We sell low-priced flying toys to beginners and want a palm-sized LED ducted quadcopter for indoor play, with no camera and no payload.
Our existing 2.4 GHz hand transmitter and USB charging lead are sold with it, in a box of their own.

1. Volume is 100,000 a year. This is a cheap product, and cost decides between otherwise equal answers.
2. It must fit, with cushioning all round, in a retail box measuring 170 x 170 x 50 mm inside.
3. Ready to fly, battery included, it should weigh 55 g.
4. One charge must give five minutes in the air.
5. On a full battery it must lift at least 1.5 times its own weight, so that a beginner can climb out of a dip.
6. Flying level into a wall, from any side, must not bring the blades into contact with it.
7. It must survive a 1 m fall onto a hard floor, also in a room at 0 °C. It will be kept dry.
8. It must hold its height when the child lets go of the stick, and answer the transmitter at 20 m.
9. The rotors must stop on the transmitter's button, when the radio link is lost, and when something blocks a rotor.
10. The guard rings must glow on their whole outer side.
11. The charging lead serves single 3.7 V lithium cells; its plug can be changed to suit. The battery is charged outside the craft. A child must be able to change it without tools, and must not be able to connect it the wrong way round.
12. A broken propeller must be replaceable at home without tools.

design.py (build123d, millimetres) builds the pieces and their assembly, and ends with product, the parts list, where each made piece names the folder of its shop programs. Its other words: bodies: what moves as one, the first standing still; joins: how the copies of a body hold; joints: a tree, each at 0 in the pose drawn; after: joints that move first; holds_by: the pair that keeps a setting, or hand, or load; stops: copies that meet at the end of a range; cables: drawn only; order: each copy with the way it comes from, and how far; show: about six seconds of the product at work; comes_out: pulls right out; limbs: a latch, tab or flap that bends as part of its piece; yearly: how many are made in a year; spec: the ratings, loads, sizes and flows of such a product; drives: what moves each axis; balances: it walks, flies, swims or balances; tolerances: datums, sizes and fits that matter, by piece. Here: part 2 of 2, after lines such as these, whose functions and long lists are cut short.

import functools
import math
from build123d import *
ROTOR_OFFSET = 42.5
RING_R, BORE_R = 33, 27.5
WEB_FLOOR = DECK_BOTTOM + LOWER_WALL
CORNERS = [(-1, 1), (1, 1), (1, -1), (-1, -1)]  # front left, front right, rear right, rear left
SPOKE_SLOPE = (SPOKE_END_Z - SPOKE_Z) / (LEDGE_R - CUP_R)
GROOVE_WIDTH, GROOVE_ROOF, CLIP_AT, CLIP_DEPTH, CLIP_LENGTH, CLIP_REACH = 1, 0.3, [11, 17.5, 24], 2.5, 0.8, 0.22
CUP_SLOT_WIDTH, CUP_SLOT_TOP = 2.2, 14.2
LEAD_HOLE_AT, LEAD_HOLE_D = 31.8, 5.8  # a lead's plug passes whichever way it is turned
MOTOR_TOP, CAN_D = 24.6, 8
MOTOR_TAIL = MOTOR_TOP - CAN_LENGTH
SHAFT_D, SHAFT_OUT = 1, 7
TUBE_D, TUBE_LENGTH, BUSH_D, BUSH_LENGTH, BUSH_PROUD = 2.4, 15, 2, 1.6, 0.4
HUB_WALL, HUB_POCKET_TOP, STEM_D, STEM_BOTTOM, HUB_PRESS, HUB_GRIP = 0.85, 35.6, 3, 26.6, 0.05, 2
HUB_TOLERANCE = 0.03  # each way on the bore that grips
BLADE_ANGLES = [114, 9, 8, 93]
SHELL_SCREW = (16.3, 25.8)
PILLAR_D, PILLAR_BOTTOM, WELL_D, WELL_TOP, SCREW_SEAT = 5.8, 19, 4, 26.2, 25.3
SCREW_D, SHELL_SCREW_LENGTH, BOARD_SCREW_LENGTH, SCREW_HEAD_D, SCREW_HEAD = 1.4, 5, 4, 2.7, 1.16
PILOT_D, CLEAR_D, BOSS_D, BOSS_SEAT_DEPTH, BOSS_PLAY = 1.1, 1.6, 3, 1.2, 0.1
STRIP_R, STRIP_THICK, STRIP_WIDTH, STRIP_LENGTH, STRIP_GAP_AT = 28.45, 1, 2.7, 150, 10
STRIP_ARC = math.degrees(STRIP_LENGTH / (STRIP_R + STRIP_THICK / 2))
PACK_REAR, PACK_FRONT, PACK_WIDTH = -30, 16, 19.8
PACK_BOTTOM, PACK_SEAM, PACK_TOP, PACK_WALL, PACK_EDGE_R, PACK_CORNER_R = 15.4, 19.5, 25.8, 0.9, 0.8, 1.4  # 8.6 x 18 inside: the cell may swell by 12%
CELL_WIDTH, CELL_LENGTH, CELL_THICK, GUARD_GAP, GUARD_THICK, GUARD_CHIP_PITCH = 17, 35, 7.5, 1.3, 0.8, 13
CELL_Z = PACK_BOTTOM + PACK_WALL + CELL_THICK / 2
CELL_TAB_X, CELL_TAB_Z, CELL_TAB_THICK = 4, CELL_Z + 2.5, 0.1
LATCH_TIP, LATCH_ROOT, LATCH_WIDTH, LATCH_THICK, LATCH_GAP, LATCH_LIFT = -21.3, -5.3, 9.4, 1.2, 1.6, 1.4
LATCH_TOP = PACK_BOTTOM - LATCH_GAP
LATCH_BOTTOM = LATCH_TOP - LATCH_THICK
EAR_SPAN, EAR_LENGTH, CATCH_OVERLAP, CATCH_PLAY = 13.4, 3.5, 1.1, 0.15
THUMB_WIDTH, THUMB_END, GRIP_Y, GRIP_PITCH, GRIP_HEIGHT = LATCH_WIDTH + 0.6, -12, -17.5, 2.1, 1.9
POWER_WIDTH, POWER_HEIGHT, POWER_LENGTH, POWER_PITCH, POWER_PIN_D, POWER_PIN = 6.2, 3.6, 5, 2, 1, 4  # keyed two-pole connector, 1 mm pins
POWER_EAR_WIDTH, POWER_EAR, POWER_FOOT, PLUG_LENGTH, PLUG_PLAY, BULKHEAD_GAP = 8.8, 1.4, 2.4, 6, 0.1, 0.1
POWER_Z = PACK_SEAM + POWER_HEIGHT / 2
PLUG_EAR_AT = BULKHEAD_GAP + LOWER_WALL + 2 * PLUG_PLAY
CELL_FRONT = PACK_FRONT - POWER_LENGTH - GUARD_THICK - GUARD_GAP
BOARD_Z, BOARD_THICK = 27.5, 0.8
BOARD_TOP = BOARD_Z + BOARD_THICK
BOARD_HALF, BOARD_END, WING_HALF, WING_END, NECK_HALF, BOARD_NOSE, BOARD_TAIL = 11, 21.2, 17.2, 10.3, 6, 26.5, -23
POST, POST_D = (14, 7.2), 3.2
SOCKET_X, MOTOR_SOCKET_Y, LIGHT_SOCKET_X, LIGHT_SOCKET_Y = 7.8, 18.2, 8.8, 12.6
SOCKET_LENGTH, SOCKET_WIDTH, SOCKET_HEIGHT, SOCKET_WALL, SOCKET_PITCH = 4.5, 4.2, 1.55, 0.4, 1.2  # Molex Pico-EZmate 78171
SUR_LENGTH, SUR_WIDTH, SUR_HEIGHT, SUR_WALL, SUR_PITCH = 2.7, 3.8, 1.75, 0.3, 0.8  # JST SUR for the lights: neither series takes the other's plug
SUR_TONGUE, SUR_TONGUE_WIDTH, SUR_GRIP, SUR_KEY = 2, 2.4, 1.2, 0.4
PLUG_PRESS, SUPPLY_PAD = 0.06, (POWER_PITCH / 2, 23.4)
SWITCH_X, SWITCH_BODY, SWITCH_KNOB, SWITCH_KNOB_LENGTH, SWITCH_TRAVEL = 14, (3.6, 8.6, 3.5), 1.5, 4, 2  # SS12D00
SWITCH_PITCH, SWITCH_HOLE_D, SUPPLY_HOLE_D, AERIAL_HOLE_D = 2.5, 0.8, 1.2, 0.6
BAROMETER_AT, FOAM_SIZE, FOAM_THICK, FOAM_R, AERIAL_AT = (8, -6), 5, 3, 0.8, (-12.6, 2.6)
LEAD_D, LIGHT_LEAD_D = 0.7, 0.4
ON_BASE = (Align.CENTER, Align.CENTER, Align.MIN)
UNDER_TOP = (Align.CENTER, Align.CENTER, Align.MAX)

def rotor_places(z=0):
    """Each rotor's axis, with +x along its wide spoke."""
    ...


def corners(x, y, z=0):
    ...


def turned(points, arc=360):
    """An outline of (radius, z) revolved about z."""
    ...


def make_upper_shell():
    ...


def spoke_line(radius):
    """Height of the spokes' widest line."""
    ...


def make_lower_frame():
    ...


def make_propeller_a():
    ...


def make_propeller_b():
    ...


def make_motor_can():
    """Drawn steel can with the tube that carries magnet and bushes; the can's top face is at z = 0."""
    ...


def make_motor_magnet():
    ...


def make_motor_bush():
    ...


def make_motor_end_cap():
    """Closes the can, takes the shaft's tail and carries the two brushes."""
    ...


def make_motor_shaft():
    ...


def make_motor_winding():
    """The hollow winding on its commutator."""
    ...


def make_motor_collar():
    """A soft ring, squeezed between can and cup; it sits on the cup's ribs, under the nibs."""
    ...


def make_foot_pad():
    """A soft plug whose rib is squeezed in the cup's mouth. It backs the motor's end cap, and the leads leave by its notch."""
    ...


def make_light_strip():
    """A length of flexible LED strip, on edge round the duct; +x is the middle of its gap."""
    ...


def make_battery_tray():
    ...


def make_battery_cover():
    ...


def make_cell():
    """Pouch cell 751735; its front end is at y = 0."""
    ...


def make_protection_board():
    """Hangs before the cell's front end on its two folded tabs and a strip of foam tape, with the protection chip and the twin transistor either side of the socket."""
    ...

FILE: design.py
def make_pack_socket():
    """Battery socket with ears and a keyway, which stands on the protection board; its mouth is at y = 0."""
    with BuildPart() as socket:
        with Locations((0, -POWER_LENGTH / 2)):
            Box(POWER_WIDTH, POWER_LENGTH, POWER_HEIGHT)
        with Locations((0, -PACK_WALL - 0.05 - POWER_EAR / 2)):
            Box(POWER_EAR_WIDTH, POWER_EAR, POWER_HEIGHT)
        with BuildSketch(Plane.XZ):
            with GridLocations(POWER_PITCH, 0, 2, 1):
                Circle(POWER_PIN_D / 2)
            with Locations((0, 1.1)):
                Rectangle(1.6, 0.7)
        extrude(amount=POWER_PIN + 0.3, mode=Mode.SUBTRACT)
        chamfer(socket.faces().sort_by(Axis.Y)[-1].edges().filter_by(GeomType.CIRCLE), 0.2)
    return socket.part


def make_bay_plug():
    """Right-angle battery plug with ears and a key; its face is at y = 0, and the tails of its two pins go up through the board."""
    under_board, tail = BOARD_Z - POWER_Z, SUPPLY_PAD[1] - PACK_FRONT
    with BuildPart() as plug:
        with Locations((0, PLUG_LENGTH / 2)):
            Box(POWER_WIDTH, PLUG_LENGTH, POWER_HEIGHT)
        with Locations((0, PLUG_LENGTH - POWER_FOOT / 2)):
            Box(POWER_WIDTH, POWER_FOOT, under_board, align=ON_BASE)
        with Locations((0, PLUG_EAR_AT + POWER_EAR / 2)):
            Box(POWER_EAR_WIDTH, POWER_EAR, POWER_HEIGHT)
        with BuildSketch(Plane.XZ):
            with GridLocations(POWER_PITCH, 0, 2, 1):
                Circle(POWER_PIN_D / 2)
            with Locations((0, 1.1)):
                Rectangle(1.4, 0.5)
        extrude(amount=POWER_PIN)
        chamfer([e for f in plug.faces().group_by(Axis.Y)[0] for e in f.edges()], 0.2)
        for x in (-SUPPLY_PAD[0], SUPPLY_PAD[0]):
            with BuildLine() as way:
                FilletPolyline((x, PLUG_LENGTH, 0), (x, tail, 0), (x, tail, under_board + BOARD_THICK + 0.6), radius=POWER_PIN_D)
            with BuildSketch(Plane((x, PLUG_LENGTH, 0), z_dir=(0, 1, 0))):
                Circle(POWER_PIN_D / 2)
            sweep(path=way.wire())
    return plug.part


def board_outline():
    right = [(NECK_HALF, BOARD_TAIL), (NECK_HALF + 1, -BOARD_END), (BOARD_HALF, -BOARD_END), (BOARD_HALF, -WING_END), (WING_HALF, -WING_END), (WING_HALF, WING_END),
             (BOARD_HALF, WING_END), (BOARD_HALF, BOARD_END), (NECK_HALF, BOARD_END), (NECK_HALF, BOARD_NOSE)]
    with BuildSketch() as outline:
        Polygon(right + [(-x, y) for x, y in right[::-1]], align=None)
        fillet(outline.vertices(), 1)
    return outline.sketch


def make_flight_board():
    with BuildPart() as board:
        extrude(board_outline(), amount=BOARD_THICK, dir=(0, 0, 1))
        with Locations(corners(*POST, BOARD_THICK)):
            Hole(CLEAR_D / 2)
        with Locations([(SWITCH_X, k * SWITCH_PITCH, BOARD_THICK) for k in (-1, 0, 1)]):
            Hole(SWITCH_HOLE_D / 2)
        with Locations(corners(*SUPPLY_PAD, BOARD_THICK)[:2]):
            Hole(SUPPLY_HOLE_D / 2)
        with Locations((*AERIAL_AT, BOARD_THICK)):
            Hole(AERIAL_HOLE_D / 2)
    return board.part


def make_barometer_foam():
    with BuildPart() as foam:
        with BuildSketch():
            RectangleRounded(FOAM_SIZE, FOAM_SIZE, FOAM_R)
        extrude(amount=FOAM_THICK)
    return foam.part


def plug_plan(tight=0.0):
    """A lead plug from above, with its key; the leads leave toward +x."""
    with BuildSketch() as plan:
        with Locations((SOCKET_LENGTH / 2, 0)):
            Rectangle(SOCKET_LENGTH - 1, SOCKET_WIDTH - 2 * SOCKET_WALL - 0.6, align=(Align.MAX, Align.CENTER))
        Rectangle(1.6, SOCKET_WIDTH - 2 * SOCKET_WALL + tight)
        with Locations((1 - SOCKET_LENGTH / 2, SOCKET_PITCH / 2)):
            Rectangle(0.8, 0.8)
    return plan.sketch


def make_lead_socket():
    with BuildPart() as socket:
        Box(SOCKET_LENGTH, SOCKET_WIDTH, SOCKET_HEIGHT, align=ON_BASE)
        extrude(Pos(0, 0, SOCKET_WALL) * plug_plan(), amount=SOCKET_HEIGHT, mode=Mode.SUBTRACT)
    return socket.part


def make_lead_plug():
    with BuildPart() as plug:
        extrude(Pos(0, 0, SOCKET_WALL) * plug_plan(PLUG_PRESS), amount=SOCKET_HEIGHT - SOCKET_WALL)
    return plug.part


def strip_tongue(tight=0.0):
    """The part of a light strip's plug that goes into its socket, with a key on top; the socket's mouth looks toward +x."""
    with BuildPart() as tongue:
        with BuildSketch(Plane.YZ.offset(SUR_LENGTH / 2)):
            with Locations((0, SUR_WALL)):
                Rectangle(SUR_TONGUE_WIDTH + tight, SUR_HEIGHT - 3 * SUR_WALL, align=(Align.CENTER, Align.MIN))
                Rectangle(SUR_KEY, SUR_HEIGHT - 2 * SUR_WALL, align=(Align.CENTER, Align.MIN))
        extrude(amount=-SUR_TONGUE)
    return tongue.part


def make_strip_socket():
    with BuildPart() as socket:
        Box(SUR_LENGTH, SUR_WIDTH, SUR_HEIGHT, align=ON_BASE)
        add(strip_tongue(), mode=Mode.SUBTRACT)
    return socket.part


def make_strip_plug():
    with BuildPart() as plug:
        add(strip_tongue(PLUG_PRESS))
        with Locations(((SUR_LENGTH + SUR_GRIP) / 2, 0, SUR_HEIGHT / 2)):
            Box(SUR_GRIP, SUR_WIDTH, SUR_HEIGHT - SUR_WALL)
    return plug.part


def make_switch_case():
    """Slide switch SS12D00, hanging under z = 0 by its three pins."""
    width, length, height = SWITCH_BODY
    with BuildPart() as case:
        Box(width, length, height, align=UNDER_TOP)
        with Locations((0, 0, -height / 2)):
            Box(SWITCH_KNOB + 1.06, 2 * SWITCH_KNOB + SWITCH_TRAVEL + 1, height - 1, mode=Mode.SUBTRACT)
            Box(SWITCH_KNOB + 0.06, SWITCH_KNOB + SWITCH_TRAVEL, height, align=UNDER_TOP, mode=Mode.SUBTRACT)
        with GridLocations(0, SWITCH_PITCH, 1, 3):
            Box(0.3, 0.5, BOARD_THICK + 0.8, align=ON_BASE)
    return case.part


def make_switch_slider():
    height = SWITCH_BODY[2]
    with BuildPart() as slider:
        with Locations((0, 0, -height / 2)):
            Box(SWITCH_KNOB + 1, 2 * SWITCH_KNOB + 1, height - 1.04)
            Box(SWITCH_KNOB, SWITCH_KNOB, height / 2 + SWITCH_KNOB_LENGTH, align=UNDER_TOP)
    return slider.part


def tapping_screw(length):
    """Pan-head thread-forming screw with a cross recess; it bears on z = 0."""
    r, head = SCREW_D / 2, SCREW_HEAD_D / 2
    with BuildPart() as screw:
        add(turned([(0, -length), (0.15, -length), (r, 1.1 - length), (r, 0), (head, 0), (head, SCREW_HEAD), (0, SCREW_HEAD)]))
        fillet(screw.faces().sort_by(Axis.Z)[-1].edges(), 0.5)
        with Locations((0, 0, SCREW_HEAD)):
            with PolarLocations(0, 2, angular_range=180):
                Box(1.5, 0.35, 0.7, align=UNDER_TOP, mode=Mode.SUBTRACT)
    return screw.part


def make_shell_screw():
    return tapping_screw(SHELL_SCREW_LENGTH)


def make_board_screw():
    return tapping_screw(BOARD_SCREW_LENGTH)


def socket_places(x, y):
    return [Location((a * x, b * y, BOARD_TOP), (0, 0, 90 - 90 * a)) for a, b in CORNERS]


def strip_places():
    """Each strip's gap takes in the lead hole and the shell screw."""
    return [place * Rot(0, 0, a * b * STRIP_GAP_AT) for place, (a, b) in zip(rotor_places(WEB_FLOOR + 0.04), CORNERS)]


if __name__ == "__main__":
    propeller_a, propeller_b, shell_screw, board_screw = make_propeller_a(), make_propeller_b(), make_shell_screw(), make_board_screw()
    can, magnet, bush, end_cap = make_motor_can(), make_motor_magnet(), make_motor_bush(), make_motor_end_cap()
    shaft, winding, pad, strip = make_motor_shaft(), make_motor_winding(), make_foot_pad(), make_light_strip()
    collar, socket, plug = make_motor_collar(), make_lead_socket(), make_lead_plug()
    strip_socket, strip_plug = make_strip_socket(), make_strip_plug()
    motors, sockets, strip_sockets = rotor_places(MOTOR_TOP), socket_places(SOCKET_X, MOTOR_SOCKET_Y), socket_places(LIGHT_SOCKET_X, LIGHT_SOCKET_Y)
    hubs = [Location(at, (0, 0, angle)) for at, angle in zip(corners(ROTOR_OFFSET, ROTOR_OFFSET), BLADE_ANGLES)]
    assembly = Compound(children=[
        Location() * make_lower_frame(),  # Lower frame-1
        Location() * make_upper_shell(),  # Upper shell-1
        *[place * propeller_a for place in hubs[0::2]],  # Propeller A
        *[place * propeller_b for place in hubs[1::2]],  # Propeller B
        *[place * can for place in motors],  # Motor can
        *[place * magnet for place in motors],  # Motor magnet
        *[place * Pos(0, 0, z) * bush for z in (BUSH_PROUD - BUSH_LENGTH, -TUBE_LENGTH) for place in motors],  # Motor bush
        *[place * end_cap for place in motors],  # Motor end cap
        *[place * shaft for place in motors],  # Motor shaft
        *[place * winding for place in motors],  # Motor winding
        *[place * collar for place in rotor_places()],  # Motor collar
        *[place * pad for place in rotor_places()],  # Foot pad
        *[place * strip for place in strip_places()],  # Light strip
        Location((0, 0, BOARD_Z)) * make_flight_board(),  # Flight board-1
        *[Location(at) * board_screw for at in corners(*POST, BOARD_TOP)],  # Board screw
        *[Location(at, (180, 0, 0)) * shell_screw for at in corners(*SHELL_SCREW, SCREW_SEAT)],  # Shell screw
        Location((*BAROMETER_AT, BOARD_TOP)) * make_barometer_foam(),  # Barometer foam-1
        *[place * socket for place in sockets],  # Lead socket
        *[place * plug for place in sockets],  # Lead plug
        *[place * strip_socket for place in strip_sockets],  # Strip socket
        *[place * strip_plug for place in strip_sockets],  # Strip plug
        Location((SWITCH_X, 0, BOARD_Z)) * make_switch_case(),  # Switch case-1
        Location((SWITCH_X, SWITCH_TRAVEL / 2, BOARD_Z)) * make_switch_slider(),  # Switch slider-1
        Location((0, PACK_FRONT, POWER_Z)) * make_bay_plug(),  # Bay plug-1
        Location() * make_battery_tray(),  # Battery tray-1
        Location() * make_battery_cover(),  # Battery cover-1
        Location((0, CELL_FRONT, CELL_Z)) * make_cell(),  # Cell-1
        Location((0, CELL_FRONT, CELL_Z)) * make_protection_board(),  # Protection board-1
        Location((0, PACK_FRONT, POWER_Z)) * make_pack_socket(),  # Pack socket-1
    ])


def copies(name):
    return [f"{name}-{n}" for n in (1, 2, 3, 4)]


def lead(points, finish, d=LEAD_D, body="airframe"):
    """A cable through (point, direction) pairs."""
    return {"d": d, "finish": finish, "through": [[body, [round(v, 2) for v in at], [round(v, 3) for v in Vector(way).normalized()]] for at, way in points]}


def mirrored(points, a, b):
    return [((a * x, b * y, z), (a * u, b * v, w)) for (x, y, z), (u, v, w) in points]


def motor_lead(k):
    """Front right; k is 0 for the upper lead, 1 for the lower. Out of the end cap, up the cup's slot, under the spoke and through the web."""
    def on_diagonal(radius, z, out, up):
        return (ROTOR_OFFSET - radius * math.sqrt(0.5), ROTOR_OFFSET - radius * math.sqrt(0.5), z), (-out * math.sqrt(0.5), -out * math.sqrt(0.5), up)

    step, under = k * (LEAD_D + 0.05), GROOVE_ROOF + 0.55 + k * (LEAD_D + 0.1)
    return [on_diagonal(-step, MOTOR_TAIL, 0, -1), on_diagonal(2.4, MOTOR_TAIL - 2.4 - step, 1, 0), on_diagonal(4.8 + step, MOTOR_TAIL, 0, 1), on_diagonal(4.8 + step, CUP_SLOT_TOP - 3, 0, 1),
            on_diagonal(12, spoke_line(12) - under, 1, SPOKE_SLOPE), on_diagonal(BORE_R + 2, spoke_line(BORE_R + 2) - under, 1, SPOKE_SLOPE),
            ((17.2, MOTOR_SOCKET_Y + 0.3 + (0.5 - k) * SOCKET_PITCH, 27.9 - step / 2), (-1, -0.25, 0.35)),
            ((SOCKET_X + SOCKET_LENGTH / 2 + 2, MOTOR_SOCKET_Y + (0.5 - k) * SOCKET_PITCH, BOARD_TOP + 1), (-1, 0, 0)),
            ((SOCKET_X + SOCKET_LENGTH / 2, MOTOR_SOCKET_Y + (0.5 - k) * SOCKET_PITCH, BOARD_TOP + 1), (-1, 0, 0))]


def light_lead(k):
    """Front right; from the strip's end along the web to its plug."""
    angle, r, z = math.radians(225 + STRIP_GAP_AT + 180 - STRIP_ARC / 2), STRIP_R + STRIP_THICK / 2, WEB_FLOOR + 0.9 + k
    x, y, level = LIGHT_SOCKET_X + SUR_LENGTH / 2 + SUR_GRIP, LIGHT_SOCKET_Y + (0.5 - k) * SUR_PITCH, BOARD_TOP + SUR_HEIGHT / 2
    return [((ROTOR_OFFSET + r * math.cos(angle), ROTOR_OFFSET + r * math.sin(angle), z), (math.sin(angle), -math.cos(angle), 0)),
            ((27, y, z + 1.5), (-1, 0, 0.2)), ((x + 2, y, level), (-1, 0, 0)), ((x, y, level), (-1, 0, 0))]


def plus_first(a, b):
    """A corner's two leads, plus before minus. The sockets are turned, not mirrored, so plus is the outer pin on one diagonal and the inner pin on the other."""
    return (0, 1) if a * b < 0 else (1, 0)


def plug_way(a, b):
    """A motor's plug, from its socket back to where it came from: up, out over the web's hole, and down through it."""
    hole = ROTOR_OFFSET - LEAD_HOLE_AT * math.sqrt(0.5)
    return [[0, 0, 2], [round(a * (hole - SOCKET_X), 1), round(b * (hole - MOTOR_SOCKET_Y), 1), 0], [0, 0, -20]]


ROTORS = ["front left", "front right", "rear right", "rear left"]
PROPELLERS = ["Propeller A-1", "Propeller B-1", "Propeller A-2", "Propeller B-2"]
PACK = ["Battery tray-1", "Battery cover-1", "Cell-1", "Protection board-1", "Pack socket-1"]
MOTOR = "coreless brushed motor 8 x 20, 3.7 V 2.2 A, 45000 rpm, with two leads"  # two of each direction under one name
SWITCH = "slide switch SS12D00, 0.5 A"
CELL = "LiPo cell 751735, 3.7 V 380 mAh 25C, with 10 A protection board and thermistor"
MOTOR_COLOURS = {-1: ("red plastic", "blue plastic"), 1: ("white plastic", "black plastic")}  # plus and minus of a clockwise and an anticlockwise motor
SUPPLY_COLOURS = ("red plastic", "black plastic")
LATCH_ANGLE = round(math.degrees(math.atan2(LATCH_LIFT, LATCH_ROOT - LATCH_TIP)), 1)

product = {
    "name": "Mini LED ducted quadcopter",
    "yearly": 100000,
    "pieces": {
        "Lower frame": {"folder": "lower_frame", "material": "PP", "finish": "white plastic"},  # PP impact copolymer, for crashes in the cold
        "Upper shell": {"folder": "upper_shell", "material": "PP", "finish": "white plastic"},  # the frame's impact copolymer, so that both shrink alike
        "Propeller A": {"folder": "propeller_a", "material": "PP", "finish": "#fa3c1e plastic"},
        "Propeller B": {"folder": "propeller_b", "material": "PP", "finish": "#fa3c1e plastic"},
        "Foot pad": {"folder": "foot_pad", "material": "silicone", "finish": "white rubber"},
        "Flight board": {"folder": "flight_board", "material": "FR4", "finish": "green plastic"},
        "Motor collar": {"folder": "motor_collar", "material": "silicone", "finish": "black rubber"},
        "Barometer foam": {"folder": "barometer_foam", "material": "foam", "finish": "black foam"},
        "Battery tray": {"folder": "battery_tray", "material": "ABS", "finish": "white plastic"},
        "Battery cover": {"folder": "battery_cover", "material": "ABS", "finish": "white plastic"},
        "Motor can": {"bought": MOTOR, "material": "steel", "finish": "nickel", "grams": 1.55},
        "Motor magnet": {"bought": MOTOR, "material": "neodymium", "finish": "nickel", "grams": 1.9},
        "Motor bush": {"bought": MOTOR, "material": "sintered bronze", "finish": "bronze", "grams": 0.025},
        "Motor end cap": {"bought": MOTOR, "material": "PA6", "finish": "black plastic", "grams": 0.1},
        "Motor shaft": {"bought": MOTOR, "material": "stainless steel 420", "finish": "steel", "grams": 0.155},
        "Motor winding": {"bought": MOTOR, "material": "copper", "finish": "copper", "grams": 0.8},
        "Light strip": {"bought": "flexible strip of 0603 LEDs, 2.7 x 1 x 150 mm, 3 V 60 mA, with two leads", "material": "silicone", "finish": "white plastic", "grams": 0.35},
        "Lead socket": {"bought": "board socket Molex Pico-EZmate 78171, 2 poles, 2.5 A", "material": "PA6", "finish": "black plastic", "grams": 0.03},
        "Lead plug": {"bought": "lead plug Molex Pico-EZmate 78172, 2 poles, 2.5 A", "material": "PA6", "finish": "white plastic", "grams": 0.02},
        "Strip socket": {"bought": "side-entry board socket JST SUR SM02B-SURS-TF, 2 poles, 0.5 A", "material": "PA6", "finish": "white plastic", "grams": 0.02},
        "Strip plug": {"bought": "lead plug JST SUR 02SUR-32S, 2 poles, 0.5 A", "material": "PA6", "finish": "white plastic", "grams": 0.01},
        "Switch case": {"bought": SWITCH, "material": "steel", "finish": "steel", "grams": 0.2},
        "Switch slider": {"bought": SWITCH, "material": "acetal (POM)", "finish": "black plastic", "grams": 0.04},
        "Bay plug": {"bought": "keyed right-angle battery plug for boards, with mounting ears, 2 poles at 2.0 mm, 9 A", "material": "PA6", "finish": "black plastic", "grams": 0.5},
        "Pack socket": {"bought": "keyed upright battery socket for boards, with mounting ears, 2 poles at 2.0 mm, 9 A", "material": "PA6", "finish": "black plastic", "grams": 0.2},
        "Cell": {"bought": CELL, "material": "lithium polymer", "finish": "aluminium", "grams": 9},
        "Protection board": {"bought": CELL, "material": "FR4", "finish": "green plastic", "grams": 0.2},
        "Board screw": {"bought": "TAPPING 1.4x4"},
        "Shell screw": {"bought": "TAPPING 1.4x5"},
    },
    "bodies": {
        "airframe": ["Lower frame-1"],
        **{f"{name} rotor": [PROPELLERS[k], f"Motor shaft-{k + 1}", f"Motor winding-{k + 1}"] for k, name in enumerate(ROTORS)},
        "battery pack": PACK,
        "switch slider": ["Switch slider-1"],
    },
    "joins": [
        ["Upper shell-1", "Lower frame-1", "snap"],  # sixteen tabs keep the rings shut, and their lips take a knock; the four screws hold the middle
        *[[collar, can, "press"] for collar, can in zip(copies("Motor collar"), copies("Motor can"))],
        *[[collar, "Lower frame-1", "press"] for collar in copies("Motor collar")],  # also under three nibs
        *[[prop, shaft, "press"] for prop, shaft in zip(PROPELLERS, copies("Motor shaft"))],  # plain, to be pulled off by hand
        *[[pad, "Lower frame-1", "press"] for pad in copies("Foot pad")],
        *[[socket, "Flight board-1", "solder"] for socket in copies("Lead socket") + copies("Strip socket")],
        *[[plug, socket, "press"] for plug, socket in zip(copies("Lead plug") + copies("Strip plug"), copies("Lead socket") + copies("Strip socket"))],
        ["Switch case-1", "Flight board-1", "solder"],
        ["Barometer foam-1", "Flight board-1", "glue"],
        ["Bay plug-1", "Flight board-1", "solder"],
        ["Pack socket-1", "Protection board-1", "solder"],
        ["Protection board-1", "Cell-1", "glue"],  # welded to the cell's tabs and taped down by the cell's maker
        ["Cell-1", "Battery tray-1", "glue"],  # double-sided tape
        ["Battery cover-1", "Battery tray-1", "snap"],
    ],
    "tolerances": {name: {"features": [{"at": [(SHAFT_D - HUB_PRESS) / 2, 0, MOTOR_TOP + SHAFT_OUT - HUB_GRIP / 2], "size": [-HUB_TOLERANCE, HUB_TOLERANCE]}]}
                   for name in ("Propeller A", "Propeller B")},
    "joints": [
        *[{"name": name, "type": "hinge", "on": "airframe", "moves": f"{name} rotor", "at": at, "axis": [0, 0, 1]}
          for name, at in zip(ROTORS, corners(ROTOR_OFFSET, ROTOR_OFFSET, MOTOR_TOP))],
        {"name": "battery", "type": "slide", "on": "airframe", "moves": "battery pack", "at": [0, PACK_FRONT, POWER_Z], "axis": [0, -1, 0], "range": [0, 60], "comes_out": True,
         "after": {"latch": LATCH_ANGLE}, "holds_by": ["Battery tray-1", "Lower frame-1"]},
        {"name": "power", "type": "slide", "on": "airframe", "moves": "switch slider", "at": [SWITCH_X, 0, BOARD_Z - SWITCH_BODY[2] / 2], "axis": [0, 1, 0],
         "range": [-SWITCH_TRAVEL, 0], "holds_by": ["Switch slider-1", "Switch case-1"]},
    ],
    "limbs": [{"name": "latch", "of": "Battery tray-1", "at": [0, LATCH_ROOT, LATCH_TOP - LATCH_THICK / 2], "axis": [-1, 0, 0], "range": [0, LATCH_ANGLE],
               "box": [[-EAR_SPAN / 2 - 0.5, LATCH_TIP - 0.5, LATCH_BOTTOM - GRIP_HEIGHT - 0.5], [EAR_SPAN / 2 + 0.5, LATCH_ROOT - 0.5, LATCH_TOP + 0.5]]}],
    "stops": [{"joint": "battery", "at": 0, "between": ["Pack socket-1", "Bay plug-1"]}],
    # Each motor gives 0.785 mN m an ampere and has 0.59 ohm with its leads. Worked out for these blades, not measured:
    # hover is 15.7 gf at 17,300 rpm, 0.95 mN m and 1.3 A, and loses 1 W in the winding (about 75 C); at the 2.1 A limit it is
    # 25.9 gf at 22,300 rpm and 1.57 mN m, or 1.65 times the weight (1.5 with a warm winding and the cell at 3.7 V).
    "drives": [{"joint": name, "by": [f"Motor can-{k + 1}", f"Motor shaft-{k + 1}"], "rated": 0.0011, "peak": 0.00157, "speed": 22300 * 6, "brake": False} for k, name in enumerate(ROTORS)],
    "balances": True,
    # VBAT: the cell, 3.7 V, under 4 A in hover and 8.7 A at most, through its protection board (10 A) and the battery connector (9 A), whose plug is J1 on the board.
    # +2V8: regulator U5, 40 mA, behind switch SW1, which carries no other current; it feeds controller U1, gyro U2, barometer U3, receiver U4 and shunt amplifier U6, all on the board.
    # Motors: from VBAT, switched by Q1 to Q4 (5 A), on two 28 AWG leads to sockets J3 to J6 (2.5 A); no brakes, no encoders.
    # Limits: U1 reads each motor's current on shunts R20 to R23, through U6 (0.6 V an ampere), and cuts its duty to hold 2.1 A, also in a start or a throttle step, and to keep VBAT over 3.0 V.
    # Lights: 60 mA each at most, on a full cell, from VBAT through a resistor, switched by Q5, on two 32 AWG leads to sockets J7 to J10 (0.5 A), of another series than the motors'.
    # Stop: the transmitter's button, a lost link or a rotor blocked for 0.2 s takes all gates low; SW1 cuts the logic, and pull-downs hold all gates off.
    "cables": [
        *[lead(mirrored(motor_lead(k), a, b), colour) for a, b in CORNERS for k, colour in zip(plus_first(a, b), MOTOR_COLOURS[a * b])],
        *[lead(mirrored(light_lead(k), a, b), colour, LIGHT_LEAD_D) for a, b in CORNERS for k, colour in zip(plus_first(a, b), SUPPLY_COLOURS)],
        lead([((*AERIAL_AT, BOARD_TOP), (0, 0, 1)), ((-9, 5, 35), (1, 1, 0.8)), ((-2, 25, 35), (0.2, 1, -0.1))], "white plastic", AERIAL_HOLE_D),  # aerial, a quarter wave
        *[lead([((x, y, CELL_TAB_Z), (0, 1, 0)) for y in (CELL_FRONT, CELL_FRONT + GUARD_GAP)], "nickel", CELL_TAB_THICK, "battery pack")
          for x in (CELL_TAB_X, -CELL_TAB_X)],  # the cell's own flat tabs, which its maker welds to the protection board and folds
    ],
    "order": [
        {"put": ["Lower frame-1"]},
        *[{"put": [*(f"Motor {part}-{n}" for part in ("can", "magnet", "bush", "end cap", "shaft", "winding")), f"Motor bush-{n + 4}"], "from": [0, 0, -1], "travel": 35} for n in (1, 2, 3, 4)],
        {"put": copies("Motor collar"), "from": [0, 0, 1], "travel": 20},  # collars and propellers are pressed on against anvils under the motors' end caps
        {"put": copies("Light strip"), "from": [0, 0, 1], "travel": 10},
        {"group": "board", "steps": [
            {"put": ["Flight board-1"]},
            {"put": copies("Lead socket") + copies("Strip socket"), "from": [0, 0, 1], "travel": 5},
            {"put": ["Switch case-1", "Switch slider-1"], "from": [0, 0, -1], "travel": 5},
            {"put": ["Barometer foam-1"], "from": [0, 0, 1], "travel": 5},
            {"put": ["Bay plug-1"], "from": [0, 0, -1], "travel": 5}]},
        {"put": ["@board"], "from": [0, 0, 1], "travel": 20},
        {"put": copies("Board screw"), "from": [0, 0, 1], "travel": 10},
        *[{"put": [plug], "path": plug_way(a, b)} for plug, (a, b) in zip(copies("Lead plug"), CORNERS)],
        *[{"put": [plug], "path": [[a * (SUR_TONGUE + 1), 0, 0], [0, 0, 5]]} for plug, (a, _) in zip(copies("Strip plug"), CORNERS)],
        {"put": ["Upper shell-1"], "from": [0, 0, 1], "travel": 20},
        {"put": copies("Shell screw"), "from": [0, 0, -1], "travel": 20},
        {"put": PROPELLERS, "from": [0, 0, 1], "travel": 15},
        {"put": copies("Foot pad"), "from": [0, 0, -1], "travel": 10},
        {"group": "cell", "steps": [
            {"put": ["Cell-1", "Protection board-1"]},
            {"put": ["Pack socket-1"], "from": [0, 1, 0], "travel": 5}]},
        {"group": "pack", "steps": [
            {"put": ["Battery tray-1"]},
            {"put": ["@cell"], "from": [0, 0, 1], "travel": 10},
            {"put": ["Battery cover-1"], "from": [0, 0, 1], "travel": 12}]},
        {"put": ["@pack"], "from": [0, -1, 0], "travel": 95},
    ],
    "show": [
        {"move": {"power": -SWITCH_TRAVEL}, "seconds": 0.2},
        {"move": {"latch": LATCH_ANGLE}, "seconds": 0.15},
        {"move": {"battery": 35}, "seconds": 0.5},
        {"move": {"battery": 0}, "seconds": 0.5},
        {"move": {"latch": 0}, "seconds": 0.15},
        {"move": {"power": 0}, "seconds": 0.2},
        {"light": True, "seconds": 0.4},
        {"move": {name: 720 * a * b for name, (a, b) in zip(ROTORS, CORNERS)}, "seconds": 1.5, "steady": True},
        {"move": {name: 3600 * a * b for name, (a, b) in zip(ROTORS, CORNERS)}, "seconds": 3, "steady": True},
    ],
    "spec": {"size": [150, 150, 41], "grams": 55, "volts": 3.7, "watts": 14.5, "run_hours": 0.085},
}
